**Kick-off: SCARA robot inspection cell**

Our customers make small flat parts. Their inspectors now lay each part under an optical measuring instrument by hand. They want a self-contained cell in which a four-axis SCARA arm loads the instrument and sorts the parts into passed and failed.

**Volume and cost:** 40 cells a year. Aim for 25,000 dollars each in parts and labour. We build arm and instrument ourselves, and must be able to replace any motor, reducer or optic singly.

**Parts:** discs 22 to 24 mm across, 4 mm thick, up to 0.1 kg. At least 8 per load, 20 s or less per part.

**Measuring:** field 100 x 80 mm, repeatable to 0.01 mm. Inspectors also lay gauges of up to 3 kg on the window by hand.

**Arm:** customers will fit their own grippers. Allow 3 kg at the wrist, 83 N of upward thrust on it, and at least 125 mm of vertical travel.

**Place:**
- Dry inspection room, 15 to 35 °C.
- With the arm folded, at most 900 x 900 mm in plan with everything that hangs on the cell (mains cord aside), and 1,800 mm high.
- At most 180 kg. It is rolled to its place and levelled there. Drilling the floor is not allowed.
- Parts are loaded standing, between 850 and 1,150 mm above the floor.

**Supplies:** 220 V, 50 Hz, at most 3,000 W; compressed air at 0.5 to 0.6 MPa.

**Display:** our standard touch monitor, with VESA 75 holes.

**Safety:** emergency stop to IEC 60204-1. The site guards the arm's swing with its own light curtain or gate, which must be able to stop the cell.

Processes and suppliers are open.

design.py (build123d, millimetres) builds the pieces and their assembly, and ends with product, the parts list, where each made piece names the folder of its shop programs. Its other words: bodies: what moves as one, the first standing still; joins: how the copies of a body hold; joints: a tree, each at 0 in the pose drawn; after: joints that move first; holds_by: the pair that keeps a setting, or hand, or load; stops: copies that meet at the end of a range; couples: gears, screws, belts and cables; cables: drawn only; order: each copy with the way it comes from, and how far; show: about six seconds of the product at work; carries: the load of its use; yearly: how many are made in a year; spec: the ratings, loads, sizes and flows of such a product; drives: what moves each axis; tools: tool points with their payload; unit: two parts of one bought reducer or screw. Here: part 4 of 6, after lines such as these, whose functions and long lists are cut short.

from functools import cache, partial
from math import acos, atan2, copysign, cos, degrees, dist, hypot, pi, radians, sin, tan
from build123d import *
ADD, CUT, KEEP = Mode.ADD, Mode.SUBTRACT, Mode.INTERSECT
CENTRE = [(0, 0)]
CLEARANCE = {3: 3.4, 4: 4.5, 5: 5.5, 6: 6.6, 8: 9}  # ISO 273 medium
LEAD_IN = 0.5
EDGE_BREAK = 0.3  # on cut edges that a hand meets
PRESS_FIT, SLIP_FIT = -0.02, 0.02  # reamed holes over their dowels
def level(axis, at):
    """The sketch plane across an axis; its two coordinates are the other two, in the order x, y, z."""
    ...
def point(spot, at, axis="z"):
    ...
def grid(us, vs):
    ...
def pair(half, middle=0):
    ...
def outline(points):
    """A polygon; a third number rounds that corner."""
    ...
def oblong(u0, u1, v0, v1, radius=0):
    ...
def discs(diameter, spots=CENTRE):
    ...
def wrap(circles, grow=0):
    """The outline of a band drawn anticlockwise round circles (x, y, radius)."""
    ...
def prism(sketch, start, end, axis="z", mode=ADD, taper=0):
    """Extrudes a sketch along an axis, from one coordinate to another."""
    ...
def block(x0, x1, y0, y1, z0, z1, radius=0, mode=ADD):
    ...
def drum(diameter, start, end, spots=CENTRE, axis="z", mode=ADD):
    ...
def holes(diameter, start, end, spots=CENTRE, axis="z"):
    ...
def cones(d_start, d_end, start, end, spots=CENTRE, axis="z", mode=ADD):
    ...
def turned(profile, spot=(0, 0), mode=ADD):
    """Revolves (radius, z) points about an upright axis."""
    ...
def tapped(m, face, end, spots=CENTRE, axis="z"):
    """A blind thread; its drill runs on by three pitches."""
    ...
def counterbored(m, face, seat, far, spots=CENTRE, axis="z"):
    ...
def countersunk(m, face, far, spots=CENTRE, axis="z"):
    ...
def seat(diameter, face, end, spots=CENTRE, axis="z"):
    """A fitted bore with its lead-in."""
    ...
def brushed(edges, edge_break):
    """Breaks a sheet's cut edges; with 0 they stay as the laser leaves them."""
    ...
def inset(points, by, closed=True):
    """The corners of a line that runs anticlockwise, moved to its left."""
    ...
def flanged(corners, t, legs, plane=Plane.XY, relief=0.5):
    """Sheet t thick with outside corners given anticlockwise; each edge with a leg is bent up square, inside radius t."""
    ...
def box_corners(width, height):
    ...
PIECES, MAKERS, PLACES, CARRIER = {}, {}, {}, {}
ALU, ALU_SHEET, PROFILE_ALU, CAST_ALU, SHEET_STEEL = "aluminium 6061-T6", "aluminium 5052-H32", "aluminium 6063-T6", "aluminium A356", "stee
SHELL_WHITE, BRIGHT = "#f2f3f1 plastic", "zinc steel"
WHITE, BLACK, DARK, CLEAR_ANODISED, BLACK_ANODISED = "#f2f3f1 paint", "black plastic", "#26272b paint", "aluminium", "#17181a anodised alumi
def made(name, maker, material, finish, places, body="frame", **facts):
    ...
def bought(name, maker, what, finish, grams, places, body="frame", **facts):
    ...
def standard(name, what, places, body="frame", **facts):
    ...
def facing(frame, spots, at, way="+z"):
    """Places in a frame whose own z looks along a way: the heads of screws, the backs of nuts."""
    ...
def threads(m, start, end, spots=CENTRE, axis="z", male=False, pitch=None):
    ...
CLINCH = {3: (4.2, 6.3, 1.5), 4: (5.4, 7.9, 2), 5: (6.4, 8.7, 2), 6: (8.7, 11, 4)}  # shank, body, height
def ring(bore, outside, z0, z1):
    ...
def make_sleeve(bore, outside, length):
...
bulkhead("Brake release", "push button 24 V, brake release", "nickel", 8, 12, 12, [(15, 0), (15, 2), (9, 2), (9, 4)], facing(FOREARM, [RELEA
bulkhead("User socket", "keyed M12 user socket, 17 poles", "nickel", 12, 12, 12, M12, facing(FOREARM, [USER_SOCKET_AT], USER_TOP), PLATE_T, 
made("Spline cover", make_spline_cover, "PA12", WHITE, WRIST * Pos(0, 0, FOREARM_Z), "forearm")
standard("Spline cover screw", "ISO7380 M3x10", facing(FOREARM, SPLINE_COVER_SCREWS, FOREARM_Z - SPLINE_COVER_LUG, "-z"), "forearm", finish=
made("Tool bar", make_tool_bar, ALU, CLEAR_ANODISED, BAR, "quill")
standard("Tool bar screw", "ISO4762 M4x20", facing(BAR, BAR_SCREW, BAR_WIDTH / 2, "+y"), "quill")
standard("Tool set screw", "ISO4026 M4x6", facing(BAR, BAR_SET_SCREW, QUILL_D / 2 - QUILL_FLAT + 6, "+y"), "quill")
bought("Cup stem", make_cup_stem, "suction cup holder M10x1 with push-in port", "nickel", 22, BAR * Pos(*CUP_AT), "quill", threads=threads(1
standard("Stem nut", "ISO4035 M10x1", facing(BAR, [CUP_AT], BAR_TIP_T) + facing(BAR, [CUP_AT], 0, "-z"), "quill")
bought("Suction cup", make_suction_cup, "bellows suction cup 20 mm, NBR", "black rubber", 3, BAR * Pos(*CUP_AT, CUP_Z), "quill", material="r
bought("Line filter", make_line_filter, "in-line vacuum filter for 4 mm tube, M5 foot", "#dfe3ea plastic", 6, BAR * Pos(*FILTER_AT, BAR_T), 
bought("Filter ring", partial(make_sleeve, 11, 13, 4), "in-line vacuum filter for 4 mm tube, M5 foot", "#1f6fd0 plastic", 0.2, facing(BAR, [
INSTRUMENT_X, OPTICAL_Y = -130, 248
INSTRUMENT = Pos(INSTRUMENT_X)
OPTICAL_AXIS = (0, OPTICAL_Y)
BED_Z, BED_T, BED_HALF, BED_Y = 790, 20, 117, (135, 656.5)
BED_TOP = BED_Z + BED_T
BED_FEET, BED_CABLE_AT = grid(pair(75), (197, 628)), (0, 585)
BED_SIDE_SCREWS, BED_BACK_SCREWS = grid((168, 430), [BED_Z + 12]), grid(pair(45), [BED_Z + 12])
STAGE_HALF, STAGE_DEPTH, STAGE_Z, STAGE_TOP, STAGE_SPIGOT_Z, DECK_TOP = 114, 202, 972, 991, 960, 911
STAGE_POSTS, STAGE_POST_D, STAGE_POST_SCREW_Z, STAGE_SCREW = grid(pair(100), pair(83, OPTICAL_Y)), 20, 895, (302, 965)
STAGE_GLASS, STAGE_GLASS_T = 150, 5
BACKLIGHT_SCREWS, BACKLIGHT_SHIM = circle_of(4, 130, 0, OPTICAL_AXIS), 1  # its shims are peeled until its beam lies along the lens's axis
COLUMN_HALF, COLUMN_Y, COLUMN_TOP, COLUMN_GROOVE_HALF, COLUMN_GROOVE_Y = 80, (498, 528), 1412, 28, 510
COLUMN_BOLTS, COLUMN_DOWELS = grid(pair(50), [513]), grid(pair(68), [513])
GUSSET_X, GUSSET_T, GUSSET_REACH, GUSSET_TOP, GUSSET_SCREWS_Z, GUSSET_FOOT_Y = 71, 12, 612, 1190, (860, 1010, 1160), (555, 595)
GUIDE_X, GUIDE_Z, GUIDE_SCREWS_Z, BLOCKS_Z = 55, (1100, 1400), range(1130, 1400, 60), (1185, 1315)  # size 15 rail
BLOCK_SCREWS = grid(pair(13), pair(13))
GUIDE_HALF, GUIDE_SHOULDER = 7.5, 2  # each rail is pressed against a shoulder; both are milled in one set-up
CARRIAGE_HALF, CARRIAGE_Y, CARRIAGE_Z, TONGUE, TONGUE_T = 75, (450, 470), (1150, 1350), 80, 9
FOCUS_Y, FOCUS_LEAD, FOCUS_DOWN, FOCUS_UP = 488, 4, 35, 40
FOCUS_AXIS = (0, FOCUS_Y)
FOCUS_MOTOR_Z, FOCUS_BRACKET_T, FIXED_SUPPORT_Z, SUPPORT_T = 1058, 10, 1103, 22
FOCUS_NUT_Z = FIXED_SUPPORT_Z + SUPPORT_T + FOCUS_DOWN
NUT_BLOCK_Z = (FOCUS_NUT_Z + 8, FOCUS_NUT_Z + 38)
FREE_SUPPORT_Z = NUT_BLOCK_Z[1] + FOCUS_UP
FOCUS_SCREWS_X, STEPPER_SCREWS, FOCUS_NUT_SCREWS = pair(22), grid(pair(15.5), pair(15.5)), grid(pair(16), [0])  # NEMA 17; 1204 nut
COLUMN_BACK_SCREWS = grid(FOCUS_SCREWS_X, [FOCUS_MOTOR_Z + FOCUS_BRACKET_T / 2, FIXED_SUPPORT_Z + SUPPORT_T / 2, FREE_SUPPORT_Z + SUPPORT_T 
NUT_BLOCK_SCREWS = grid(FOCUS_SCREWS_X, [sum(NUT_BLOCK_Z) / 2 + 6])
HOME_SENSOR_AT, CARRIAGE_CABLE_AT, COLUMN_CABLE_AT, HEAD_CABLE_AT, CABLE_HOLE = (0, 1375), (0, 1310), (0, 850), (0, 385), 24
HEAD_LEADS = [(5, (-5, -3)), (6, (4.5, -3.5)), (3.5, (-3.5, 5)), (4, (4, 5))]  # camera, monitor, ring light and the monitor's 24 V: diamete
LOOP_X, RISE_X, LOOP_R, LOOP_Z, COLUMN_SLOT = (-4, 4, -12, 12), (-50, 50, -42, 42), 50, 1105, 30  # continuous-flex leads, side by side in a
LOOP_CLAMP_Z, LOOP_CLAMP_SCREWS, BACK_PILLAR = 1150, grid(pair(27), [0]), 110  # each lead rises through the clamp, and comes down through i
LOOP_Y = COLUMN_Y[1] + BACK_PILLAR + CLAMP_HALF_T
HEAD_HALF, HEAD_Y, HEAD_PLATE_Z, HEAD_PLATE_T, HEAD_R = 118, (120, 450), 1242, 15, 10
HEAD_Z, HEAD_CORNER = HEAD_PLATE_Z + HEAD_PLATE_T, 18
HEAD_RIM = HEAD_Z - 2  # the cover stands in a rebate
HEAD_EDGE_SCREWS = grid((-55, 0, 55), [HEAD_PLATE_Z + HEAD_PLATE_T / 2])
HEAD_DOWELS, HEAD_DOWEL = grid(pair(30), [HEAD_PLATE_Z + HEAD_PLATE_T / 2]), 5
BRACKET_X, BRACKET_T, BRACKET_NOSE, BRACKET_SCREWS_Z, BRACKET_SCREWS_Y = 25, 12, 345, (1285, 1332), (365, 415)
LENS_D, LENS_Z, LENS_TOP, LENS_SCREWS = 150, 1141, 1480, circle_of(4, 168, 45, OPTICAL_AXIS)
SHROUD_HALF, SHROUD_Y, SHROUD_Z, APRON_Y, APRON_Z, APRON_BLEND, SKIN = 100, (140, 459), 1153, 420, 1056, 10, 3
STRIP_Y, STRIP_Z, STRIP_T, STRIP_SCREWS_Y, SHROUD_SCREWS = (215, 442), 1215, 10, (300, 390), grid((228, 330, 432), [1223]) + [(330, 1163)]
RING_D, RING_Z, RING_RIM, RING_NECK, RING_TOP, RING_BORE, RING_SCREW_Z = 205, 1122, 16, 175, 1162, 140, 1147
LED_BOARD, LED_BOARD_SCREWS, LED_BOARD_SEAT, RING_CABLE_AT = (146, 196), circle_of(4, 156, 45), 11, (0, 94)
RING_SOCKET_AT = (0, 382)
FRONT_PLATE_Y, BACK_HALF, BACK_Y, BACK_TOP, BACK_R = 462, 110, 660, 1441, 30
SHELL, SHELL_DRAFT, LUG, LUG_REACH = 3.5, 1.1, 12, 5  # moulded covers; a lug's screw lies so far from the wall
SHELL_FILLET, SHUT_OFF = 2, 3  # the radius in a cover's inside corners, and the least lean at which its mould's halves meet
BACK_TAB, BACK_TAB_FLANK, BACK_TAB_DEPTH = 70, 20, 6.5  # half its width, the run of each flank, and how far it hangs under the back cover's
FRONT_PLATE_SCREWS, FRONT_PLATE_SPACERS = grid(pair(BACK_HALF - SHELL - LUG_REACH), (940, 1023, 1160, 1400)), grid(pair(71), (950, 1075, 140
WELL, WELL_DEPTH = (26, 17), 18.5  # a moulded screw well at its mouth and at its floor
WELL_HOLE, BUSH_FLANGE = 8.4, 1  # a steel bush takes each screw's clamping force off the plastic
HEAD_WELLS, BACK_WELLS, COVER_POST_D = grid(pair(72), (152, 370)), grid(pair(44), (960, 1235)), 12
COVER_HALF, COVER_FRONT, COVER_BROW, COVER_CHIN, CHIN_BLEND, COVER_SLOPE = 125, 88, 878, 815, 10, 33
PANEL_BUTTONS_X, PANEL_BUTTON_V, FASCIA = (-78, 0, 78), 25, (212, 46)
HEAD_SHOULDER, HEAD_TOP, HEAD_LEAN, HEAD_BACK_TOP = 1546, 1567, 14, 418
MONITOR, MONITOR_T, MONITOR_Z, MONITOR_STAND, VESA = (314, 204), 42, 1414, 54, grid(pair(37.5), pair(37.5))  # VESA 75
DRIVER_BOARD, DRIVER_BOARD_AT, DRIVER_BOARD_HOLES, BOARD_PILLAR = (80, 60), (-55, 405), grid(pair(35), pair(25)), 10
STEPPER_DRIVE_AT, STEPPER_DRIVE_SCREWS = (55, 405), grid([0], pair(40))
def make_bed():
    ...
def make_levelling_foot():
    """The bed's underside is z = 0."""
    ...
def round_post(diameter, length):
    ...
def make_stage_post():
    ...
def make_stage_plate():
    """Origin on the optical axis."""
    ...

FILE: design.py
def make_stage_shroud():
    half = STAGE_HALF - 1
    with BuildPart() as part:
        block(*pair(half), *pair(STAGE_DEPTH / 2 - 1), DECK_TOP + 0.6, STAGE_Z, 8)
        block(*pair(half - SKIN), *pair(STAGE_DEPTH / 2 - 1 - SKIN), DECK_TOP, STAGE_Z, 5, CUT)
        holes(CLEARANCE[3], *pair(half), [(STAGE_SCREW[0] - OPTICAL_Y, STAGE_SCREW[1])], "x")
    return part.part


def make_disc(diameter, thickness):
    with BuildPart() as part:
        drum(diameter, 0, thickness)
    return part.part


def make_backlight():
    with BuildPart() as part:
        turned([(0, 0), (75, 0), (75, 14), (45, 16), (45, 30), (78, 100), (78, 144), (70, 144), (70, 132), (68, 132), (68, 100), (8, 22), (0, 22)])
        holes(5, 0, 12, shifted(BACKLIGHT_SCREWS, (0, -OPTICAL_Y)))
    return part.part


def make_column():
    front, back = COLUMN_Y
    with BuildPart() as part:
        block(*pair(COLUMN_HALF), front, back, BED_TOP, COLUMN_TOP)
        block(*pair(GUIDE_X - GUIDE_HALF), front - GUIDE_SHOULDER, front, BED_TOP, COLUMN_TOP)
        block(*pair(COLUMN_GROOVE_HALF), front - GUIDE_SHOULDER, COLUMN_GROOVE_Y, BED_TOP, COLUMN_TOP, mode=CUT)
        tapped(4, front, front + 10, grid(pair(GUIDE_X), GUIDE_SCREWS_Z) + FRONT_PLATE_SPACERS, "y")
        counterbored(6, front, front + 17, back, grid(pair(GUSSET_X), GUSSET_SCREWS_Z), "y")
        holes(CLEARANCE[5], COLUMN_GROOVE_Y, back, COLUMN_BACK_SCREWS, "y")
        holes(8, COLUMN_GROOVE_Y, back, [HOME_SENSOR_AT], "y")
        holes(CABLE_HOLE, COLUMN_GROOVE_Y, back, [COLUMN_CABLE_AT], "y")
        prism(wrap([(0, CARRIAGE_CABLE_AT[1] + z, COLUMN_SLOT / 2) for z in (-FOCUS_DOWN, FOCUS_UP)]), COLUMN_GROOVE_Y, back, "y", CUT)
        tapped(8, BED_TOP, BED_TOP + 22, COLUMN_BOLTS)
        seat(DOWEL_FREE, BED_TOP, BED_TOP + 13, COLUMN_DOWELS)
        tapped(6, back, back - 12, BACK_WELLS + shifted(LOOP_CLAMP_SCREWS, (0, LOOP_CLAMP_Z)), "y")
    return part.part


def make_gusset():
    back = COLUMN_Y[1]
    with BuildPart() as part:
        prism(outline([(back, BED_TOP), (GUSSET_REACH, BED_TOP), (GUSSET_REACH, BED_TOP + 40, 20), (back + 26, GUSSET_TOP, 5), (back, GUSSET_TOP)]), *pair(GUSSET_T / 2), "x")
        tapped(6, back, back + 14, grid([0], GUSSET_SCREWS_Z), "y")
        tapped(6, BED_TOP, BED_TOP + 14, grid([0], GUSSET_FOOT_Y))
    return part.part


def guide_section(play=0.0):
    half = [(GUIDE_HALF, 0), (GUIDE_HALF, -5), (5.5, -7), (5.5, -9), (GUIDE_HALF, -11), (GUIDE_HALF, -15 - play)]
    return outline([(u + play, v) for u, v in half] + [(-u - play, v) for u, v in half[::-1]])


def make_guide_rail():
    with BuildPart() as part:
        prism(guide_section(), *GUIDE_Z)
        counterbored(4, -15, -9.7, 0, grid([0], GUIDE_SCREWS_Z), "y")
    return part.part


def make_guide_block():
    face = CARRIAGE_Y[1] - COLUMN_Y[0]
    with BuildPart() as part:
        block(-17, 17, face, -4.3, -30, 30)
        prism(guide_section(0.03), -30, 30, mode=CUT)
        holes(4, face, face + 7, BLOCK_SCREWS, "y")
    return part.part


CARRIAGE_BLOCK_SCREWS = [spot for at in grid(pair(GUIDE_X), BLOCKS_Z) for spot in shifted(BLOCK_SCREWS, at)]
CARRIAGE_BACK_SCREWS = HEAD_EDGE_SCREWS + grid(pair(BRACKET_X), BRACKET_SCREWS_Z)


def make_carriage():
    """Its tongue keeps the slot in the column's front shut against fingers"""
    front, back = CARRIAGE_Y
    with BuildPart() as part:
        prism(oblong(*pair(CARRIAGE_HALF), CARRIAGE_Z[0], CARRIAGE_Z[1] + TONGUE, 3), front, back, "y")
        block(*pair(CARRIAGE_HALF), front + TONGUE_T, back, CARRIAGE_Z[1], CARRIAGE_Z[1] + TONGUE, mode=CUT)
        counterbored(4, front, front + 6, back, CARRIAGE_BLOCK_SCREWS, "y")
        counterbored(5, front, front + 8, back, NUT_BLOCK_SCREWS, "y")
        counterbored(6, back, back - 7, front, CARRIAGE_BACK_SCREWS, "y")
        holes(CABLE_HOLE, front, back, [CARRIAGE_CABLE_AT], "y")
        seat(HEAD_DOWEL + PRESS_FIT, front, back, HEAD_DOWELS, "y")
    return part.part


def make_nut_block():
    """Origin on the focus screw's axis"""
    front, height = CARRIAGE_Y[1] - FOCUS_Y, NUT_BLOCK_Z[1] - NUT_BLOCK_Z[0]
    with BuildPart() as part:
        block(-26, 26, front, 16, 0, height, 2)
        seat(22, 0, height)
        tapped(4, 0, 9, FOCUS_NUT_SCREWS)
        tapped(5, front, front + 10, shifted(NUT_BLOCK_SCREWS, (0, -NUT_BLOCK_Z[0])), "y")
    return part.part


def make_focus_nut():
    with BuildPart() as part:
        drum(42, 0, 8)
        block(-21, 21, -15, 15, 0, 8, mode=KEEP)
        drum(21.98, 8, 35)
        holes(12.06, 0, 35)
        counterbored(4, 0, 4.5, 8, FOCUS_NUT_SCREWS)
    return part.part


def make_focus_screw():
    """Its thread is left plain"""
    fixed, free = FIXED_SUPPORT_Z + SUPPORT_T, FREE_SUPPORT_Z
    with BuildPart() as part:
        turned([(0, 1084), (4, 1084), (4, fixed), (6, fixed), (6, free), (4, free), (4, free + SUPPORT_T - 4), (0, free + SUPPORT_T - 4)])
        block(4 - SHAFT_FLAT, 4, -4, 4, 1084, 1096, mode=CUT)
    return part.part


def make_screw_support():
    back = COLUMN_GROOVE_Y - FOCUS_Y
    with BuildPart() as part:
        block(-27, 27, -16, back, 0, SUPPORT_T, 1)
        holes(22, 0, SUPPORT_T)
        holes(5, back, back - 12, grid(FOCUS_SCREWS_X, [SUPPORT_T / 2]), "y")
    return part.part


def make_focus_bracket():
    back = COLUMN_GROOVE_Y - FOCUS_Y
    with BuildPart() as part:
        block(-27, 27, -21, back, 0, FOCUS_BRACKET_T, 2)
        seat(22, 0, FOCUS_BRACKET_T)
        holes(CLEARANCE[3], 0, FOCUS_BRACKET_T, STEPPER_SCREWS)
        tapped(5, back, back - 10, grid(FOCUS_SCREWS_X, [FOCUS_BRACKET_T / 2]), "y")
    return part.part


def make_stepper():
    with BuildPart() as part:
        prism(outline([(u, v, 4) for u, v in box_corners(42, 42)]), -76, 0)
        drum(21.96, 0, 2)
        holes(5.06, -60, 2)
        holes(22.5, -40.05, -7.95)
        holes(3, 0, -6, STEPPER_SCREWS)
    return part.part


def make_stepper_rotor():
    with BuildPart() as part:
        drum(5, -58, 24)
        drum(22, -40, -8)
        block(2.5 - SHAFT_FLAT, 2.5, -2.5, 2.5, 9, 24, mode=CUT)
    return part.part


def make_coupling():
    with BuildPart() as part:
        turned([(2.5, 0), (9.5, 0), (9.5, 25), (4, 25), (4, 12), (2.5, 12)])
        holes(3, 0, 9.5, grid([0], (5, 20)), "x")
    return part.part


def head_plan(half, front, back, inward=0, corner=HEAD_CORNER, radius=HEAD_R):
    """Bevelled at its front corners."""
    corners = inset([(-half, back), (-half, front + corner), (corner - half, front), (half - corner, front), (half, front + corner), (half, back)], inward)
    return outline([(*p, radius - inward) for p in corners])


def make_head_plate():
    with BuildPart() as part:
        prism(head_plan(HEAD_HALF, *HEAD_Y), HEAD_PLATE_Z, HEAD_RIM)
        prism(head_plan(HEAD_HALF, HEAD_Y[0], HEAD_Y[1] - 1, SHELL + 0.5), HEAD_RIM, HEAD_Z)
        seat(LENS_D + 0.2, HEAD_Z, HEAD_PLATE_Z, [OPTICAL_AXIS])
        holes(5, HEAD_PLATE_Z, HEAD_Z, LENS_SCREWS)
        holes(CLEARANCE[6], HEAD_PLATE_Z, HEAD_Z, grid(pair(BRACKET_X), BRACKET_SCREWS_Y))
        counterbored(6, HEAD_PLATE_Z, HEAD_PLATE_Z + 7, HEAD_Z, HEAD_WELLS)
        holes(CLEARANCE[4], HEAD_PLATE_Z, HEAD_Z, STRIP_SCREWS)
        holes(14, HEAD_PLATE_Z, HEAD_Z, [HEAD_CABLE_AT])
        tapped(6, HEAD_Y[1], HEAD_Y[1] - 14, HEAD_EDGE_SCREWS, "y")
        seat(HEAD_DOWEL + SLIP_FIT, HEAD_Y[1], HEAD_Y[1] - DOWEL_DEPTH, HEAD_DOWELS, "y")
    return part.part


STRIP_X = SHROUD_HALF - SKIN - STRIP_T / 2
STRIP_SCREWS = grid(pair(STRIP_X), STRIP_SCREWS_Y)


def make_head_bracket():
    back, top = HEAD_Y[1], CARRIAGE_Z[1] - 5
    with BuildPart() as part:
        prism(outline([(back, HEAD_Z), (back, top), (back - 24, top, 5), (BRACKET_NOSE, HEAD_Z + 22, 5), (BRACKET_NOSE, HEAD_Z)]), *pair(BRACKET_T / 2), "x")
        tapped(6, back, back - 14, grid([0], BRACKET_SCREWS_Z), "y")
        tapped(6, HEAD_Z, HEAD_Z + 12, grid([0], BRACKET_SCREWS_Y))
    return part.part


def make_shroud_strip():
    (front, back), (y, z) = STRIP_Y, SHROUD_SCREWS[-1]
    with BuildPart() as part:
        prism(outline([(front, HEAD_PLATE_Z, 2), (front, STRIP_Z, 5), (y - 10, z - 5, 5), (y + 10, z - 5, 5), (back, STRIP_Z, 5), (back, HEAD_PLATE_Z, 2)]), *pair(STRIP_T / 2), "x")
        holes(3, *pair(STRIP_T / 2), SHROUD_SCREWS, "x")
        tapped(4, HEAD_PLATE_Z, HEAD_PLATE_Z - 11, grid([0], STRIP_SCREWS_Y))
    return part.part


def make_lens():
    """Barrel of the double telecentric lens"""
    r = LENS_D / 2 - 0.02
    with BuildPart() as part:
        turned([(68, LENS_Z), (r - 1, LENS_Z), (r, LENS_Z + 1), (r, HEAD_Z), (91, HEAD_Z), (91, HEAD_Z + 8), (72, HEAD_Z + 8), (30, 1400), (25, 1400), (25, LENS_TOP), (12.7, LENS_TOP), (12.7, LENS_TOP + 4),
                (9, LENS_TOP + 4), (9, LENS_TOP - 10), (20, LENS_TOP - 10), (20, LENS_TOP - 30), (18, LENS_TOP - 30), (18, 1398), (66, HEAD_Z),
                (66, LENS_Z + 34), (70, LENS_Z + 34), (70, LENS_Z + 6), (68, LENS_Z + 6)])
        holes(CLEARANCE[5], HEAD_Z, HEAD_Z + 8, shifted(LENS_SCREWS, (0, -OPTICAL_Y)))
    return part.part


def make_camera():
    """C-mount"""
    with BuildPart() as part:
        drum(29, 0, 12)
        block(-14.5, 14.5, -14.5, 14.5, 12, 42, 2)
        holes(25.4, 0, 10)
    return part.part


def ring_housing_profile():
    """z from its lower rim."""
    r, top, lens = RING_D / 2, RING_TOP - RING_Z, LENS_Z - RING_Z
    return [(r - 2, 0), (r - 1, 0), (r, 1), (r, RING_RIM - 2), (r - 2, RING_RIM), (RING_NECK / 2, RING_RIM), (RING_NECK / 2, top), (LENS_D / 2 + 0.55, top), (LENS_D / 2 + 0.05, top - LEAD_IN),
            (LENS_D / 2 + 0.05, lens), (RING_BORE / 2, lens), (RING_BORE / 2, LED_BOARD_SEAT), (r - 3.5, LED_BOARD_SEAT), (r - 3.5, 3), (r - 2, 3)]


RING_SCREW_ANGLES = (30, 150, 270)


def make_ring_housing():
    with BuildPart() as part:
        turned(ring_housing_profile())
        tapped(3, LED_BOARD_SEAT, LED_BOARD_SEAT + 6, LED_BOARD_SCREWS)
        holes(5.5, LED_BOARD_SEAT, RING_RIM, [RING_CABLE_AT])
        for angle in RING_SCREW_ANGLES:
            with Locations(Rot(0, 0, angle) * Pos(RING_NECK / 2 - 8, 0, RING_SCREW_Z - RING_Z) * Rot(0, 90, 0)):
                Cylinder(2, 18, mode=CUT)
    return part.part


def make_led_board():
    with BuildPart() as part:
        turned(ring(*LED_BOARD, 0, BOARD_T))
        holes(3.2, 0, BOARD_T, LED_BOARD_SCREWS)
    return part.part


def make_diffuser():
    return make_sleeve(RING_BORE, RING_D - 4.3, 3)


def make_driver_board():
    """Switches ring light and backlight, and steps and homes the focus axis"""
    return make_board(DRIVER_BOARD, DRIVER_BOARD_HOLES)


def make_stepper_drive():
    with BuildPart() as part:
        block(-28, 28, -33, 33, 0, 22, 2)
        block(-28, 28, -46, 46, 0, 3, 2)
        holes(CLEARANCE[4], 0, 3, STEPPER_DRIVE_SCREWS)
    return part.part


def make_head_shroud():
    def plan(inward):
        half, front = SHROUD_HALF - inward, SHROUD_Y[0] + inward
        cut = 19 - 0.6 * inward
        return outline([(-half, SHROUD_Y[1]), (-half, front + cut, 3), (cut - half, front, 3), (half - cut, front, 3), (half, front + cut, 3), (half, SHROUD_Y[1])])

    def apron(inward):
        half, low = SHROUD_HALF - inward, APRON_Z + inward
        return outline([(-half, SHROUD_Z + 10), (-half, low, 24 - inward), (half, low, 24 - inward), (half, SHROUD_Z + 10)])

    with BuildPart() as part:
        prism(apron(0), APRON_Y, SHROUD_Y[1], "y")
        fillet(part.edges().group_by(Axis.Y)[0].filter_by_position(Axis.Z, APRON_Z - 1, SHROUD_Z), 5)
        prism(plan(0), SHROUD_Z, HEAD_PLATE_Z)
        far, low = APRON_Y - APRON_BLEND - 1, SHROUD_Z - APRON_BLEND - 1
        prism(outline([(far, SHROUD_Z + 1), (far, SHROUD_Z), (APRON_Y, SHROUD_Z, APRON_BLEND), (APRON_Y, low), (APRON_Y + 1, low), (APRON_Y + 1, SHROUD_Z + 1)]), *pair(SHROUD_HALF - 6), "x")
        prism(plan(SKIN), SHROUD_Z + SKIN, HEAD_PLATE_Z, mode=CUT)
        prism(apron(SKIN), APRON_Y + SKIN + 1, SHROUD_Y[1], "y", CUT)
        holes(RING_NECK + 3, SHROUD_Z, SHROUD_Z + SKIN, [OPTICAL_AXIS])
        holes(8.3, SHROUD_Z, SHROUD_Z + SKIN, [RING_SOCKET_AT])
        holes(CLEARANCE[3], *pair(SHROUD_HALF), SHROUD_SCREWS, "x")
    return part.part


HEAD_TILT = degrees(atan2(HEAD_LEAN, HEAD_SHOULDER - HEAD_RIM))
MONITOR_PAD = Pos(0, HEAD_Y[0], HEAD_RIM) * Rot(90 + HEAD_TILT, 0, 0) * Pos(0, MONITOR_Z - HEAD_RIM)  # z looks out of the head's front
MONITOR_PLATE_T, MONITOR_CABLE_HOLE, MONITOR_GROMMET = 3, 24, 22
STAND, STAND_WALL, STAND_SCREWS, MONITOR_FOOT_SCREWS = 96, 4, grid(pair(22), [28]), grid(pair(26), pair(26))
MONITOR_FOOT = (STAND - 2 * STAND_WALL - 0.4, 80)
HEAD_PULL = 4.4  # the mould opens along the cover's lean
COVER_POST_LENGTH = HEAD_TOP - WELL_DEPTH - SHELL - HEAD_Z


def corner_radii(inward):
    """At a ridge and at a valley of a cover's outside, or of the room in it: the wall stays even."""
    return SHELL_FILLET + SHELL - inward, SHELL_FILLET + inward


def wells(body, face, spots, axis, inward):
    """Cored from a cover's outside, they are bosses on its inside."""
    mouth, depth = WELL[0] + 2.1 * inward, WELL_DEPTH + inward
    cones(mouth, mouth - (WELL[0] - WELL[1]) * depth / WELL_DEPTH, face, face - depth, spots, axis, CUT)
    for at, radius in zip((face - inward, face - depth), corner_radii(inward)):
        fillet([e for e in body.edges().filter_by(GeomType.CIRCLE) if any((e.arc_center - point(spot, at, axis)).length < 0.01 for spot in spots)], radius)


def head_body(inward=0):
    shoulder = HEAD_SHOULDER - 0.4 * inward
    narrow, front = HEAD_HALF - (shoulder - HEAD_RIM) * tan(radians(SHELL_DRAFT)), HEAD_Y[0] - (shoulder - HEAD_RIM) * tan(radians(HEAD_TILT))
    with BuildPart() as body:
        loft([level("z", HEAD_RIM) * head_plan(HEAD_HALF, HEAD_Y[0], HEAD_Y[1] - 1, inward), level("z", shoulder) * head_plan(narrow, front, HEAD_BACK_TOP, inward),
              level("z", HEAD_TOP - inward) * head_plan(narrow - 15, front + 14, HEAD_BACK_TOP - 16, 0.4 * inward, 14)], ruled=True)
        fillet(body.edges().filter_by_position(Axis.Z, shoulder - 0.1, HEAD_TOP + 0.1).filter_by(lambda e: e.bounding_box().size.Z < 0.1), 8 - inward)
        wells(body, HEAD_TOP, HEAD_WELLS, "z", inward)
    return body.part


def head_notch():
    """Both brackets pass through it to the carriage"""
    half = BRACKET_X + BRACKET_T
    mouth = half + (CARRIAGE_Z[1] - HEAD_RIM) * tan(radians(SHUT_OFF))
    return outline([(-mouth, HEAD_RIM), (mouth, HEAD_RIM), (half, CARRIAGE_Z[1], 5), (-half, CARRIAGE_Z[1], 5)])


def head_moulding():
    with BuildPart() as shell:
        add(head_body())
        add(head_body(SHELL), mode=CUT)
        prism(head_notch(), HEAD_BACK_TOP, HEAD_Y[1], "y", CUT)
    return shell.part


def make_head_cover():
    pad = Plane(MONITOR_PAD).offset(1)
    with BuildPart() as part:
        add(head_moulding())
        extrude(pad * discs(CLEARANCE[4], MONITOR_FOOT_SCREWS), -SHELL - 2, mode=CUT)
        extrude(pad * discs(MONITOR_CABLE_HOLE), -SHELL - 2, mode=CUT)
        holes(WELL_HOLE, HEAD_TOP, HEAD_TOP - WELL_DEPTH - SHELL, HEAD_WELLS)
    return part.part


def make_well_bush():
    """The well's floor is z = 0"""
    with BuildPart() as part:
        turned([(3.1, -SHELL), (4, -SHELL), (4, 0), (6.5, 0), (6.5, BUSH_FLANGE), (3.1, BUSH_FLANGE)])
    return part.part


def make_cover_post():
    with BuildPart() as part:
        round_post(COVER_POST_D, COVER_POST_LENGTH)
    return part.part


def make_monitor_plate():
    """Spreads the monitor's weight inside the head cover"""
    with BuildPart() as part:
        prism(window((150, 130), radius=8), 0, MONITOR_PLATE_T)
        holes(CLINCH[4][0], 0, MONITOR_PLATE_T, MONITOR_FOOT_SCREWS)
        holes(MONITOR_GROMMET, 0, MONITOR_PLATE_T)
    return part.part


def make_cover_lug():
    """Origin at its screw, on the back of the column's front; the face on +x steers the back cover's rim home"""
    with BuildPart() as part:
        prism(outline([(-LUG_REACH, 0), (LUG_REACH - 0.3, 0), (LUG_REACH - 0.5, -8), (LUG_REACH - 2, -LUG), (-LUG_REACH, -LUG)]), *pair(LUG), "y")
        holes(4, 0, -8)
    return part.part


def make_monitor_foot():
    with BuildPart() as part:
        flanged(box_corners(*MONITOR_FOOT), PLATE_T, [0, 40] * 2)
        holes(CLEARANCE[4], 0, PLATE_T, MONITOR_FOOT_SCREWS)
        holes(MONITOR_CABLE_HOLE, 0, PLATE_T)
        holes(CLINCH[4][0], *pair(STAND / 2), STAND_SCREWS, "x")
    return part.part


def make_monitor_stand():
    """Screwed to the monitor first, it slides over the foot and is screwed to that from the sides"""
    with BuildPart() as part:
        prism(window((STAND, STAND), radius=10), 0, MONITOR_STAND)
        prism(window([STAND - 2 * STAND_WALL] * 2, radius=10 - STAND_WALL), 0, MONITOR_STAND - STAND_WALL, mode=CUT)
        prism(window((54, 54), radius=12), 0, MONITOR_STAND, mode=CUT)
        holes(CLEARANCE[4], MONITOR_STAND - STAND_WALL, MONITOR_STAND, VESA)
        holes(CLEARANCE[4], *pair(STAND / 2), STAND_SCREWS, "x")
    return part.part


MONITOR_GLASS, MONITOR_PICTURE = (MONITOR[0] - 4, MONITOR[1] - 4), (264, 154)


def make_monitor():
    with BuildPart() as part:
        prism(window(MONITOR, radius=9), 0, MONITOR_T)
        chamfer(part.edges().group_by(Axis.Z)[0], 8)
        prism(window(MONITOR_GLASS, radius=7), MONITOR_T - 2, MONITOR_T, mode=CUT)
        holes(4, 0, 12, VESA)
    return part.part


def make_pane(size, radius, thickness, opening=None):
    with BuildPart() as part:
        prism(window(size, radius=radius), 0, thickness)
        if opening:
            prism(window(opening), 0, thickness, mode=CUT)
    return part.part


def make_column_front(edge_break=EDGE_BREAK):
    with BuildPart() as part:
        prism(oblong(*pair(BACK_HALF - 2), DECK_TOP, BACK_TOP - 2, 3), FRONT_PLATE_Y, FRONT_PLATE_Y + PLATE_T, "y")
        prism(oblong(*pair(CARRIAGE_HALF + 2), CARRIAGE_Z[0] - FOCUS_DOWN - 2, CARRIAGE_Z[1] + FOCUS_UP + 2, 3), FRONT_PLATE_Y, FRONT_PLATE_Y + PLATE_T, "y", CUT)
        brushed(part.faces().filter_by(Axis.Y).edges(), edge_break)
        holes(CLEARANCE[3], FRONT_PLATE_Y, FRONT_PLATE_Y + PLATE_T, FRONT_PLATE_SCREWS, "y")
        holes(CLEARANCE[4], FRONT_PLATE_Y, FRONT_PLATE_Y + PLATE_T, FRONT_PLATE_SPACERS, "y")
    return part.part


BACK_FRONT = FRONT_PLATE_Y + PLATE_T
BACK_KNEE, BACK_CROWN_Y = 1262, 588


def back_plan(half, inward, back):
    half, back = half - inward, back - inward
    narrow = half - (back - BACK_FRONT) * tan(radians(SHELL_DRAFT))
    return outline([(-half, BACK_FRONT), (half, BACK_FRONT), (narrow, back, BACK_R - inward), (-narrow, back, BACK_R - inward)])


def back_edge():
    """What stands above the back cover's lower edge, seen from the front; a tab takes the bed's two screws"""
    side = [(BACK_TAB, BED_Z - BACK_TAB_DEPTH), (BACK_TAB + BACK_TAB_FLANK, BED_Z), (2 * COVER_HALF, BED_Z), (2 * COVER_HALF, HEAD_TOP)]
    return outline(side + [(-x, z) for x, z in side[::-1]])


def back_body(inward=0):
    """Open toward the front and below, where its edge rises toward the back."""
    ridge, valley = corner_radii(inward)
    rows = [(BED_Z - BED_T, COVER_HALF, BACK_Y), (DECK_TOP - 16 - 0.4 * inward, COVER_HALF, BACK_Y), (DECK_TOP - 0.4 * inward, BACK_HALF, BACK_Y), (BACK_KNEE - 0.2 * inward, BACK_HALF, BACK_Y),
            (BACK_TOP - 14 - inward / 2, BACK_HALF, BACK_CROWN_Y), (BACK_TOP - inward, BACK_HALF - 4, BACK_CROWN_Y - 22)]
    with BuildPart() as body:
        loft([level("z", z) * back_plan(half, inward, back) for z, half, back in rows], ruled=True)
        prism(oblong(*pair(2 * COVER_HALF), TABLE_TOP, BACK_TOP - inward), BACK_FRONT, BACK_Y + 1, "y", KEEP, SHELL_DRAFT)
        for (z, *_), radius in zip(rows[1:], (ridge, valley, ridge, ridge, ridge)):
            fillet([e for e in body.edges().filter_by_position(Axis.Z, z - 3, z + 0.1) if e.center().Y > BACK_FRONT + 1], radius)
        wells(body, BACK_Y, BACK_WELLS, "y", inward)
        if not inward:
            prism(back_edge(), BACK_FRONT, BACK_Y + 1, "y", KEEP, SHUT_OFF)
    return body.part


def make_back_cover():
    with BuildPart() as part:
        add(back_body())
        add(back_body(SHELL), mode=CUT)
        holes(CLEARANCE[4], BED_Y[1] - 1, BACK_Y, BED_BACK_SCREWS, "y")
        holes(WELL_HOLE, BACK_Y, BACK_Y - WELL_DEPTH - SHELL, BACK_WELLS, "y")
    return part.part


FASCIA_FRAME = Pos(0, COVER_FRONT, COVER_BROW) * Rot(COVER_SLOPE, 0, 0) * Pos(0, PANEL_BUTTON_V + 7)
FASCIA_T, PANEL_BUTTON_HOLES = 1, (12.2, 22.3, 16.2)


def base_cover_body(inward):
    half, front, top = COVER_HALF - inward, COVER_FRONT + inward, DECK_TOP - inward
    slope = tan(radians(COVER_SLOPE))
    brow = COVER_BROW - inward / cos(radians(COVER_SLOPE))
    side = inset([(COVER_FRONT, DECK_TOP), (COVER_FRONT, COVER_CHIN), (COVER_FRONT + 36, BED_Z + 3), (COVER_FRONT + 56, BED_Z), (BACK_FRONT, BED_Z)], inward, closed=False)
    with BuildPart() as body:
        prism(outline([(-half, BACK_FRONT), (-half, front, 26 - inward), (half, front, 26 - inward), (half, BACK_FRONT)]), BED_Z, top)
        prism(outline([(-half, BED_Z), (half, BED_Z), (half, top - 26, 40), (half - 10, top, 3), (10 - half, top, 3), (-half, top - 26, 40)]), COVER_FRONT - 1, BACK_FRONT, "y", KEEP)
        prism(outline([(COVER_FRONT - 1, brow - slope), (COVER_FRONT + 80, brow + 80 * slope), (COVER_FRONT - 1, brow + 80 * slope)]), *pair(COVER_HALF), "x", CUT)
        prism(outline([side[0], (*side[1], CHIN_BLEND - inward), (*side[2], 30 - inward), *side[3:], (BACK_FRONT, DECK_TOP)]), *pair(COVER_HALF + 1), "x", KEEP)
    return body.part


def make_base_cover():
    with BuildPart() as part:
        add(base_cover_body(0))
        add(base_cover_body(SKIN), mode=CUT)
        block(*pair(COVER_HALF - SKIN), BED_Y[0] - 1, BACK_FRONT, BED_Z, BED_TOP, mode=CUT)  # the chin is shut up to the bed
        for x, y in STAGE_POSTS:
            drum(12, copysign(abs(x) + STAGE_POST_D / 2, x), copysign(COVER_HALF - 4.5, x), [(y, STAGE_POST_SCREW_Z)], "x")
            counterbored(4, copysign(COVER_HALF, x), copysign(abs(x) + STAGE_POST_D / 2 + 6, x), x, [(y, STAGE_POST_SCREW_Z)], "x")
        block(*pair(STAGE_HALF - 0.7 - SKIN), *pair(STAGE_DEPTH / 2 - 1 - SKIN, OPTICAL_Y), DECK_TOP - 8, DECK_TOP, 5, CUT)
        for side in (-1, 1):
            drum(12, side * BED_HALF, side * (COVER_HALF - 1), BED_SIDE_SCREWS, "x")
        holes(CLEARANCE[4], *pair(COVER_HALF), BED_SIDE_SCREWS, "x")
        for x, hole in zip(PANEL_BUTTONS_X, PANEL_BUTTON_HOLES):
            extrude(Plane(FASCIA_FRAME).offset(1) * discs(hole + 0.2, [(x, -4)]), -SKIN - 2, mode=CUT)
    return part.part


def make_fascia(edge_break=EDGE_BREAK):
    half, high = FASCIA[0] / 2, FASCIA[1] / 2
    with BuildPart() as part:
        prism(outline([(-half, -high, 18), (half, -high, 18), (half + 2, high, 2), (-half - 2, high, 2)]), 0, FASCIA_T)
        brushed(part.edges().group_by(Axis.Z)[-1], edge_break)
        for x, hole in zip(PANEL_BUTTONS_X, PANEL_BUTTON_HOLES):
            holes(hole, 0, FASCIA_T, [(x, -4)])
    return part.part


OPTICS, FOCUS = INSTRUMENT * Pos(*OPTICAL_AXIS), INSTRUMENT * Pos(*FOCUS_AXIS)
RING = OPTICS * Pos(0, 0, RING_Z)
LED_FRAME = RING * Pos(0, 0, LED_BOARD_SEAT) * DOWN
MONITOR_FRAME = INSTRUMENT * MONITOR_PAD * Pos(0, 0, MONITOR_STAND)


def both_sides(frame, spots, half):
    return facing(frame, spots, half, "+x") + facing(frame, spots, -half, "-x")


made("Bed", make_bed, ALU, CLEAR_ANODISED, INSTRUMENT)
bought("Levelling foot", make_levelling_foot, "bolt-down levelling foot M8, steel base 38", "blackened steel", 160, facing(INSTRUMENT, BED_FEET, BED_Z),
       threads=threads(8, 15, -15, male=True) + threads(8, TABLE_TOP - BED_Z, TABLE_TOP - BED_Z + 13))
standard("Instrument screw", "ISO4762 M8x25", facing(INSTRUMENT, BED_FEET, FRAME_TOP, "-z"))  # from under the table
standard("Foot lock nut", "ISO4035 M8", facing(INSTRUMENT, BED_FEET, BED_Z, "-z"))

made("Stage post", make_stage_post, ALU, CLEAR_ANODISED, facing(INSTRUMENT, STAGE_POSTS, BED_TOP))
standard("Bed screw", "ISO4762 M6x25", facing(INSTRUMENT, STAGE_POSTS + grid(pair(GUSSET_X), GUSSET_FOOT_Y), BED_Z + 7, "-z"))
made("Stage plate", make_stage_plate, ALU, BLACK_ANODISED, OPTICS)
standard("Stage screw", "ISO4762 M6x30", facing(INSTRUMENT, STAGE_POSTS, STAGE_SPIGOT_Z + 17), finish="blackened steel")
bought("Stage glass", partial(make_disc, STAGE_GLASS, STAGE_GLASS_T), "optical flat 150 x 5", "clear", 220, OPTICS * Pos(0, 0, STAGE_TOP - STAGE_GLASS_T), material="glass")
made("Stage shroud", make_stage_shroud, "PA12", DARK, OPTICS)
standard("Stage shroud screw", "ISO7380 M3x8", both_sides(INSTRUMENT, [STAGE_SCREW], STAGE_HALF - 1), finish="blackened steel")
COLLIMATOR = "telecentric backlight 140 mm, green LED 24 V 3 W"
bought("Backlight", make_backlight, COLLIMATOR, BLACK_ANODISED, 1500, OPTICS * Pos(0, 0, BED_TOP + BACKLIGHT_SHIM), threads=threads(5, 0, 12, shifted(BACKLIGHT_SCREWS, (0, -OPTICAL_Y))))
bought("Backlight lens", partial(make_disc, 140, 10), COLLIMATOR, "clear", 600, OPTICS * Pos(0, 0, BED_TOP + BACKLIGHT_SHIM + 132), material="glass")
bought("Backlight shim", partial(make_sleeve, 5.3, 15, BACKLIGHT_SHIM), "laminated shim 5.3 x 15 x 1, peeled in layers of 0.025", "brass", 1.3, facing(INSTRUMENT, BACKLIGHT_SCREWS, BED_TOP))
standard("Backlight screw", "ISO4762 M5x22", facing(INSTRUMENT, BACKLIGHT_SCREWS, BED_Z + 7, "-z"))
made("Column", make_column, ALU, CLEAR_ANODISED, INSTRUMENT)
standard("Column bolt", "ISO4762 M8x30", facing(INSTRUMENT, COLUMN_BOLTS, BED_Z + 9, "-z"))
standard("Column dowel", "ISO2338 6x20", facing(INSTRUMENT, COLUMN_DOWELS, BED_TOP - 10))
made("Gusset", make_gusset, ALU, CLEAR_ANODISED, [INSTRUMENT * Pos(x) for x in pair(GUSSET_X)])
standard("Gusset screw", "ISO4762 M6x25", facing(INSTRUMENT, grid(pair(GUSSET_X), GUSSET_SCREWS_Z), COLUMN_Y[0] + 17, "-y"))
GUIDE = "linear guide size 15, rail 300 with two blocks"
bought("Guide rail", make_guide_rail, GUIDE, "steel", 430, [INSTRUMENT * Pos(x, COLUMN_Y[0]) for x in pair(GUIDE_X)])
bought("Guide block", make_guide_block, GUIDE, "steel", 180, [INSTRUMENT * Pos(x, COLUMN_Y[0], z) for x, z in grid(pair(GUIDE_X), BLOCKS_Z)], "head",
       threads=threads(4, CARRIAGE_Y[1] - COLUMN_Y[0], CARRIAGE_Y[1] - COLUMN_Y[0] + 7, BLOCK_SCREWS, "y"))
standard("Guide screw", "ISO4762 M4x18", facing(INSTRUMENT, grid(pair(GUIDE_X), GUIDE_SCREWS_Z), COLUMN_Y[0] - 9.7, "-y"))
made("Carriage", make_carriage, ALU, BLACK_ANODISED, INSTRUMENT, "head")
standard("Block screw", "ISO4762 M4x20", facing(INSTRUMENT, CARRIAGE_BLOCK_SCREWS, CARRIAGE_Y[0] + 6, "-y"), "head")
standard("Carriage screw", "ISO4762 M6x25", facing(INSTRUMENT, CARRIAGE_BACK_SCREWS, CARRIAGE_Y[1] - 7, "+y"), "head")
standard("Head dowel", f"ISO2338 {HEAD_DOWEL}x16", facing(INSTRUMENT, HEAD_DOWELS, CARRIAGE_Y[0] + 8, "-y"), "head")
CARRIAGE_GROMMET, LOOP_CLAMP = facing(INSTRUMENT, [CARRIAGE_CABLE_AT], CARRIAGE_Y[0], "-y")[0], facing(INSTRUMENT, [(0, LOOP_CLAMP_Z)], LOOP_Y, "+y")[0]
bought("Carriage grommet", partial(make_grommet, CABLE_HOLE, CARRIAGE_Y[1] - CARRIAGE_Y[0], HEAD_LEADS), "slit strain-relief grommet 24 for four leads", "black rubber", 6, CARRIAGE_GROMMET, "head", material="rubber")
pillars("Loop pillar", 6, BACK_PILLAR, "aluminium", 26, facing(LOOP_CLAMP, LOOP_CLAMP_SCREWS, COLUMN_Y[1] - LOOP_Y))
split_clamp("Loop clamp", [(diameter, x) for places in (LOOP_X, RISE_X) for (diameter, _), x in zip(HEAD_LEADS, places)], 6, 25, LOOP_CLAMP_SCREWS, LOOP_CLAMP)
made("Nut block", make_nut_block, ALU, CLEAR_ANODISED, FOCUS * Pos(0, 0, NUT_BLOCK_Z[0]), "head")
standard("Nut block screw", "ISO4762 M5x20", facing(INSTRUMENT, NUT_BLOCK_SCREWS, CARRIAGE_Y[0] + 8, "-y"), "head")
bought("Focus nut", make_focus_nut, "ball screw 12 x 4 with flanged nut", "steel", 90, FOCUS * Pos(0, 0, FOCUS_NUT_Z), "head")
bought("Focus screw", make_focus_screw, "ball screw 12 x 4 with flanged nut", "steel", 125, FOCUS, "focus screw")
standard("Focus nut screw", "ISO4762 M4x10", facing(FOCUS, FOCUS_NUT_SCREWS, FOCUS_NUT_Z + 4.5, "-z"), "head")
SUPPORTS = [FOCUS * Pos(0, 0, z) for z in (FIXED_SUPPORT_Z, FREE_SUPPORT_Z)]
bought("Screw support", make_screw_support, "ball bearing support unit, bore 8", "blackened steel", 260, SUPPORTS,
       threads=threads(5, COLUMN_GROOVE_Y - FOCUS_Y, COLUMN_GROOVE_Y - FOCUS_Y - 12, grid(FOCUS_SCREWS_X, [SUPPORT_T / 2]), "y"))
bought("Support bearing", partial(make_sleeve, 8.04, 22, SUPPORT_T), "ball bearing support unit, bore 8", "steel", 30, SUPPORTS)
made("Focus bracket", make_focus_bracket, ALU, CLEAR_ANODISED, FOCUS * Pos(0, 0, FOCUS_MOTOR_Z))
standard("Column back screw", "ISO4762 M5x25", facing(INSTRUMENT, COLUMN_BACK_SCREWS, COLUMN_Y[1], "+y"))
STEPPER = "closed-loop stepper motor NEMA 17, 0.5 N m, with 24 V holding brake"
bought("Focus stator", make_stepper, STEPPER, "#2a2c30 paint", 480, FOCUS * Pos(0, 0, FOCUS_MOTOR_Z), threads=threads(3, 0, -6, STEPPER_SCREWS))
bought("Focus rotor", make_stepper_rotor, STEPPER, "steel", 90, FOCUS * Pos(0, 0, FOCUS_MOTOR_Z), "focus screw")
standard("Focus motor screw", "ISO4762 M3x14", facing(FOCUS, STEPPER_SCREWS, FOCUS_MOTOR_Z + FOCUS_BRACKET_T))
COUPLING = FOCUS * Pos(0, 0, 1072)
bought("Coupling", make_coupling, "beam coupling 5 to 8", "aluminium", 14, COUPLING, "focus screw", threads=threads(3, 2.5, 9.5, [(0, 5)], "x") + threads(3, 4, 9.5, [(0, 20)], "x"))
standard("Coupling screw", "ISO4026 M3x5", facing(COUPLING, [(0, 5)], 7.5 - SHAFT_FLAT, "+x") + facing(COUPLING, [(0, 20)], 9 - SHAFT_FLAT, "+x"), "focus screw")
HOME_SENSOR, SENSOR_LENGTH, SENSOR_GAP = facing(INSTRUMENT, [HOME_SENSOR_AT], COLUMN_Y[1], "+y")[0], 70, 1
SENSOR_TIP = CARRIAGE_Y[1] + SENSOR_GAP - COLUMN_Y[1]
bought("Home sensor", partial(make_disc, 8, SENSOR_LENGTH), "inductive home sensor M8x1, 24 V PNP, 2 mm on all metals", "nickel", 15, HOME_SENSOR * Pos(0, 0, SENSOR_TIP), threads=threads(8, SENSOR_LENGTH, 2, male=True, pitch=1))
standard("Sensor nut", "ISO4035 M8x1", HOME_SENSOR)
made("Head plate", make_head_plate, ALU, BLACK_ANODISED, INSTRUMENT, "head")
made("Head bracket", make_head_bracket, ALU, CLEAR_ANODISED, [INSTRUMENT * Pos(x) for x in pair(BRACKET_X)], "head")
standard("Bracket screw", "ISO4762 M6x25", facing(INSTRUMENT, grid(pair(BRACKET_X), BRACKET_SCREWS_Y), HEAD_PLATE_Z, "-z"), "head")
made("Shroud strip", make_shroud_strip, ALU, CLEAR_ANODISED, [INSTRUMENT * Pos(x) for x in pair(STRIP_X)], "head")
standard("Strip screw", "ISO4762 M4x25", facing(INSTRUMENT, STRIP_SCREWS, HEAD_Z), "head")
made("Head shroud", make_head_shroud, "PA12", DARK, INSTRUMENT, "head")
standard("Shroud screw", "ISO7380 M3x10", both_sides(INSTRUMENT, SHROUD_SCREWS, SHROUD_HALF), "head", finish="blackened steel")
RING_PLUG_TURN, RING_PLUG_REACH = Pos(0, 0, 9) * Rot(-90, 0, 0), 20
bulkhead("Ring socket", "M8 panel feed-through, 3 poles, with a plug on each side", BLACK, 12, 8, 14, [(12, 0), (12, 2), (10, 2), (10, 15), (8, 16)], facing(INSTRUMENT, [RING_SOCKET_AT], SHROUD_Z, "-z"), SKIN, "head", bore=3.5, nut=3,
         angled=(RING_PLUG_TURN, [(8, 0), (8, RING_PLUG_REACH)], (3.5, RING_PLUG_REACH - 5)))
TELECENTRIC = "double telecentric lens 0.084x, field 100 x 80, C-mount"
bought("Lens", make_lens, TELECENTRIC, BLACK_ANODISED, 3200, OPTICS, "head", threads=threads(25.4, LENS_TOP + 4, LENS_TOP, male=True, pitch=0.794))
bought("Front element", partial(make_disc, 140, 28), TELECENTRIC, "clear", 1300, OPTICS * Pos(0, 0, LENS_Z + 6), "head", material="glass")
bought("Rear element", partial(make_disc, 40, 20), TELECENTRIC, "clear", 70, OPTICS * Pos(0, 0, LENS_TOP - 30), "head", material="glass")
standard("Lens screw", "ISO4762 M5x20", facing(INSTRUMENT, LENS_SCREWS, HEAD_Z + 8), "head")
bought("Camera", make_camera, "camera 5 megapixel, 2/3 inch, USB 3, C-mount", BLACK, 70, OPTICS * Pos(0, 0, LENS_TOP), "head", threads=threads(25.4, 0, 6, pitch=0.794))
made("Ring housing", make_ring_housing, ALU, BLACK_ANODISED, RING, "head")
standard("Ring set screw", "ISO4026 M4x10", [RING * Rot(0, 0, angle) * Pos(LENS_D / 2 - 0.02 + 10, 0, RING_SCREW_Z - RING_Z) * Rot(0, 90, 0) for angle in RING_SCREW_ANGLES], "head")
made("LED board", make_led_board, "FR4", "white", LED_FRAME, "head")
standard("LED board screw", "ISO7380 M3x6", facing(LED_FRAME, LED_BOARD_SCREWS, BOARD_T), "head")
made("Diffuser", make_diffuser, "acrylic", "clear", RING, "head")  # frosted
made("Head cover", make_head_cover, "ABS", SHELL_WHITE, INSTRUMENT, "head")
made("Cover post", make_cover_post, ALU, CLEAR_ANODISED, facing(INSTRUMENT, HEAD_WELLS, HEAD_Z), "head")
standard("Cover post foot screw", "ISO4762 M6x20", facing(INSTRUMENT, HEAD_WELLS, HEAD_PLATE_Z + 7, "-z"), "head")
WELL_BUSH = "flanged compression bush 6.2 x 8 x 3.5"
bought("Head cover bush", make_well_bush, WELL_BUSH, "zinc steel", 1.4, facing(INSTRUMENT, HEAD_WELLS, HEAD_TOP - WELL_DEPTH), "head")

standard("Head cover screw", "ISO7380 M6x16", facing(PLACES["Head cover bush"], CENTRE, BUSH_FLANGE), "head")
BACK_LUGS = [INSTRUMENT * Plane((x, BACK_FRONT, z), x_dir=(x, 0, 0), z_dir=(0, -1, 0)).location for x, z in FRONT_PLATE_SCREWS]
made("Cover lug", make_cover_lug, "PA12", "white plastic", BACK_LUGS)
standard("Lug insert", "INSERT M3x5", BACK_LUGS)
MONITOR_BACKING = INSTRUMENT * MONITOR_PAD * Pos(0, 0, -SHELL * cos(radians(HEAD_TILT)) - MONITOR_PLATE_T)
made("Monitor plate", make_monitor_plate, ALU_SHEET, "aluminium", MONITOR_BACKING, "head")
bought("Monitor grommet", partial(make_grommet, MONITOR_GROMMET, MONITOR_PLATE_T), "rubber grommet 22", "black rubber", 1, MONITOR_BACKING * DOWN, "head", material="rubber")
standard("Monitor plate nut", "CLINCH M4", facing(MONITOR_BACKING, MONITOR_FOOT_SCREWS, 0, "-z"), "head")
made("Monitor foot", make_monitor_foot, "galvanised steel DX51D", "zinc steel", INSTRUMENT * MONITOR_PAD, "head")
standard("Monitor foot screw", "ISO7380 M4x12", facing(INSTRUMENT * MONITOR_PAD, MONITOR_FOOT_SCREWS, PLATE_T), "head")
standard("Monitor stand screw", "ISO7380 M4x10", both_sides(INSTRUMENT * MONITOR_PAD, STAND_SCREWS, STAND / 2), "head")
standard("Monitor foot nut", "CLINCH M4", facing(PLACES["Monitor stand screw"], CENTRE, (MONITOR_FOOT[0] - STAND) / 2 - PLATE_T, "-z"), "head")
made("Monitor stand", make_monitor_stand, "PA12", WHITE, INSTRUMENT * MONITOR_PAD, "head")
DISPLAY = "touch monitor 12 inch, 24 V 12 W, VESA 75"
bought("Monitor", make_monitor, DISPLAY, "#f2f3f1 plastic", 1200, MONITOR_FRAME, "head", threads=threads(4, 0, 12, VESA))
bought("Monitor bezel", partial(make_pane, MONITOR_GLASS, 7, 2, MONITOR_PICTURE), DISPLAY, "#060608 plastic", 110, MONITOR_FRAME * Pos(0, 0, MONITOR_T - 2), "head")
bought("Monitor screen", partial(make_pane, MONITOR_PICTURE, 1, 2), DISPLAY, "#8fa9c6 plastic", 200, MONITOR_FRAME * Pos(0, 0, MONITOR_T - 2), "head")
standard("Monitor screw", "ISO7380 M4x12", facing(MONITOR_FRAME, VESA, -STAND_WALL, "-z"), "head")
made("Column front", make_column_front, SHEET_STEEL, DARK, INSTRUMENT)
bought("Front spacer", partial(make_sleeve, 4.3, 8, COLUMN_Y[0] - BACK_FRONT), "spacer 4.3 x 8 x 34", "aluminium", 3, facing(INSTRUMENT, FRONT_PLATE_SPACERS, COLUMN_Y[0], "-y"))
standard("Spacer screw", "ISO7380 M4x45", facing(INSTRUMENT, FRONT_PLATE_SPACERS, FRONT_PLATE_Y, "-y"), finish="blackened steel")
made("Back cover", make_back_cover, "ABS", SHELL_WHITE, INSTRUMENT)
standard("Back cover screw", "ISO7380 M4x10", facing(INSTRUMENT, BED_BACK_SCREWS, BACK_Y, "+y"))
pillars("Back cover pillar", 6, BACK_PILLAR, "aluminium", 26, facing(INSTRUMENT, BACK_WELLS, COLUMN_Y[1], "+y"))
bought("Back cover bush", make_well_bush, WELL_BUSH, "zinc steel", 1.4, facing(INSTRUMENT, BACK_WELLS, BACK_Y - WELL_DEPTH, "+y"))
standard("Back well screw", "ISO7380 M6x16", facing(PLACES["Back cover bush"], CENTRE, BUSH_FLANGE))
standard("Column front screw", "ISO7380 M3x6", facing(INSTRUMENT, FRONT_PLATE_SCREWS, FRONT_PLATE_Y, "-y"), finish="blackened steel")
made("Base cover", make_base_cover, "PA12", WHITE, INSTRUMENT)
standard("Bed side screw", "ISO7380 M4x16", both_sides(INSTRUMENT, BED_SIDE_SCREWS, COVER_HALF), finish=BRIGHT)
standard("Cover post screw", "ISO7380 M4x16", both_sides(INSTRUMENT, grid(pair(83, OPTICAL_Y), [STAGE_POST_SCREW_Z]), STAGE_POSTS[-1][0] + STAGE_POST_D / 2 + 6), finish=BRIGHT)
made("Fascia", make_fascia, ALU_SHEET, "#a9b8c4 paint", INSTRUMENT * FASCIA_FRAME)
PANEL_BUTTONS = [facing(INSTRUMENT * FASCIA_FRAME, [(x, -4)], FASCIA_T) for x in PANEL_BUTTONS_X]
bulkhead("Power lamp", "indicator lamp 24 V, green", "#20c060 plastic", 8, 12, 14, [(16, 0), (16, 1.5), (10, 2), (7, 4)], PANEL_BUTTONS[0], FASCIA_T + SKIN)
bulkhead("Measure button", "metal push button 22 mm, 24 V", "chrome", 35, 22, 16, [(33, 0), (33, 2), (27, 4), (22, 4), (22, 3), (20, 3), (20, 5)], PANEL_BUTTONS[1], FASCIA_T + SKIN)
bulkhead("Power button", "metal push button 16 mm, 24 V", "chrome", 15, 16, 14, [(19, 0), (19, 1.5), (15, 2.5), (12, 2.5), (12, 3.5)], PANEL_BUTTONS[2], FASCIA_T + SKIN)
DRIVER_FRAME = INSTRUMENT * Pos(*DRIVER_BOARD_AT, BED_TOP + BOARD_PILLAR)
pillars("Board pillar", 3, BOARD_PILLAR, "brass", 2, facing(DRIVER_FRAME, DRIVER_BOARD_HOLES, -BOARD_PILLAR))
made("Driver board", make_driver_board, "FR4", "green", DRIVER_FRAME)
standard("Driver board screw", "ISO7380 M3x6", facing(DRIVER_FRAME, DRIVER_BOARD_HOLES, BOARD_T))
STEPPER_DRIVE = INSTRUMENT * Pos(*STEPPER_DRIVE_AT, BED_TOP)
bought("Stepper drive", make_stepper_drive, "closed-loop stepper drive 24 V 2 A with brake, alarm and in-position outputs", BLACK, 110, STEPPER_DRIVE)
standard("Stepper drive screw", "ISO7380 M4x10", facing(STEPPER_DRIVE, STEPPER_DRIVE_SCREWS, 3))

# ---------------------------------------------------------------- Bridge over the stage, tray and their feet
FOOT_BAR_T, FOOT_BAR_SEAT = 20, 13
BRIDGE, BRIDGE_Z, BRIDGE_T, BRIDGE_POSTS, BRIDGE_POST_D = (346, 104), 994, 8, grid(pair(164), pair(28)), 12
BRIDGE_WINDOW, BRIDGE_GLASS, BRIDGE_GLASS_T = (106, 86), (114, 94), 3
BRIDGE_FOOT, BRIDGE_FOOT_SCREWS = (34, 74), grid([0], pair(12))
TRAY, TRAY_AT, TRAY_Z, TRAY_T = (218, 196), (185, 384), 988, 10
TRAY_PITCH, TRAY_COLUMNS, TRAY_ROWS, TRAY_POCKET, TRAY_POCKET_DEPTH = 36, 6, 5, 25, 3
TRAY_POCKETS = grid(*[[(k - (count - 1) / 2) * TRAY_PITCH for k in range(count)] for count in (TRAY_COLUMNS, TRAY_ROWS)])
TRAY_POSTS, TRAY_POST_D = grid(pair(TRAY_PITCH), pair(1.5 * TRAY_PITCH)), 20
TRAY_FOOT, TRAY_FOOT_SCREWS = (254, 30), grid(pair(105), [0])
BRIDGE_POST_LENGTH, TRAY_POST_LENGTH = BRIDGE_Z - TABLE_TOP - FOOT_BAR_T, TRAY_Z - TABLE_TOP - FOOT_BAR_T


def make_bridge():
    with BuildPart() as part:
        prism(window(BRIDGE, radius=6), 0, BRIDGE_T)
        prism(window(BRIDGE_WINDOW, radius=6), 0, BRIDGE_T, mode=CUT)
        prism(window([size + 0.4 for size in BRIDGE_GLASS], radius=6), BRIDGE_T - BRIDGE_GLASS_T, BRIDGE_T, mode=CUT)
        countersunk(6, BRIDGE_T, 0, BRIDGE_POSTS)
    return part.part


def make_bridge_post():
    with BuildPart() as part:
        round_post(BRIDGE_POST_D, BRIDGE_POST_LENGTH)
    return part.part


def make_tray_post():
    with BuildPart() as part:
        round_post(TRAY_POST_D, TRAY_POST_LENGTH)
    return part.part


def foot_bar(size, posts, screws):
    with BuildPart() as part:
        prism(window(size, radius=3), 0, FOOT_BAR_T)
        counterbored(6, 0, FOOT_BAR_T - FOOT_BAR_SEAT, FOOT_BAR_T, posts)
        counterbored(6, FOOT_BAR_T, FOOT_BAR_SEAT, 0, screws)
    return part.part


def make_bridge_foot():
    return foot_bar(BRIDGE_FOOT, grid([0], pair(BRIDGE_POSTS[-1][1])), BRIDGE_FOOT_SCREWS)


def make_tray_foot():
    return foot_bar(TRAY_FOOT, grid(pair(TRAY_PITCH), [0]), TRAY_FOOT_SCREWS)


def make_tray():
    """The first two columns are loaded, the next two take passed parts, the last two failed ones."""
    with BuildPart() as part:
        prism(window(TRAY, radius=5), 0, TRAY_T)
        seat(TRAY_POCKET, TRAY_T, TRAY_T - TRAY_POCKET_DEPTH, TRAY_POCKETS)
        countersunk(6, TRAY_T, 0, TRAY_POSTS)
    return part.part


TRAY_FRAME = Pos(*TRAY_AT)
BRIDGE_FEET = [OPTICS * Pos(x, 0, TABLE_TOP) for x in pair(BRIDGE_POSTS[-1][0])]
TRAY_FEET = [TRAY_FRAME * Pos(0, y, TABLE_TOP) for y in pair(TRAY_POSTS[-1][1])]
made("Bridge", make_bridge, ALU, CLEAR_ANODISED, OPTICS * Pos(0, 0, BRIDGE_Z))
bought("Bridge glass", partial(make_pane, BRIDGE_GLASS, 6, BRIDGE_GLASS_T), "optical window 114 x 94 x 3", "clear", 80, OPTICS * Pos(0, 0, BRIDGE_Z + BRIDGE_T - BRIDGE_GLASS_T), material="glass")
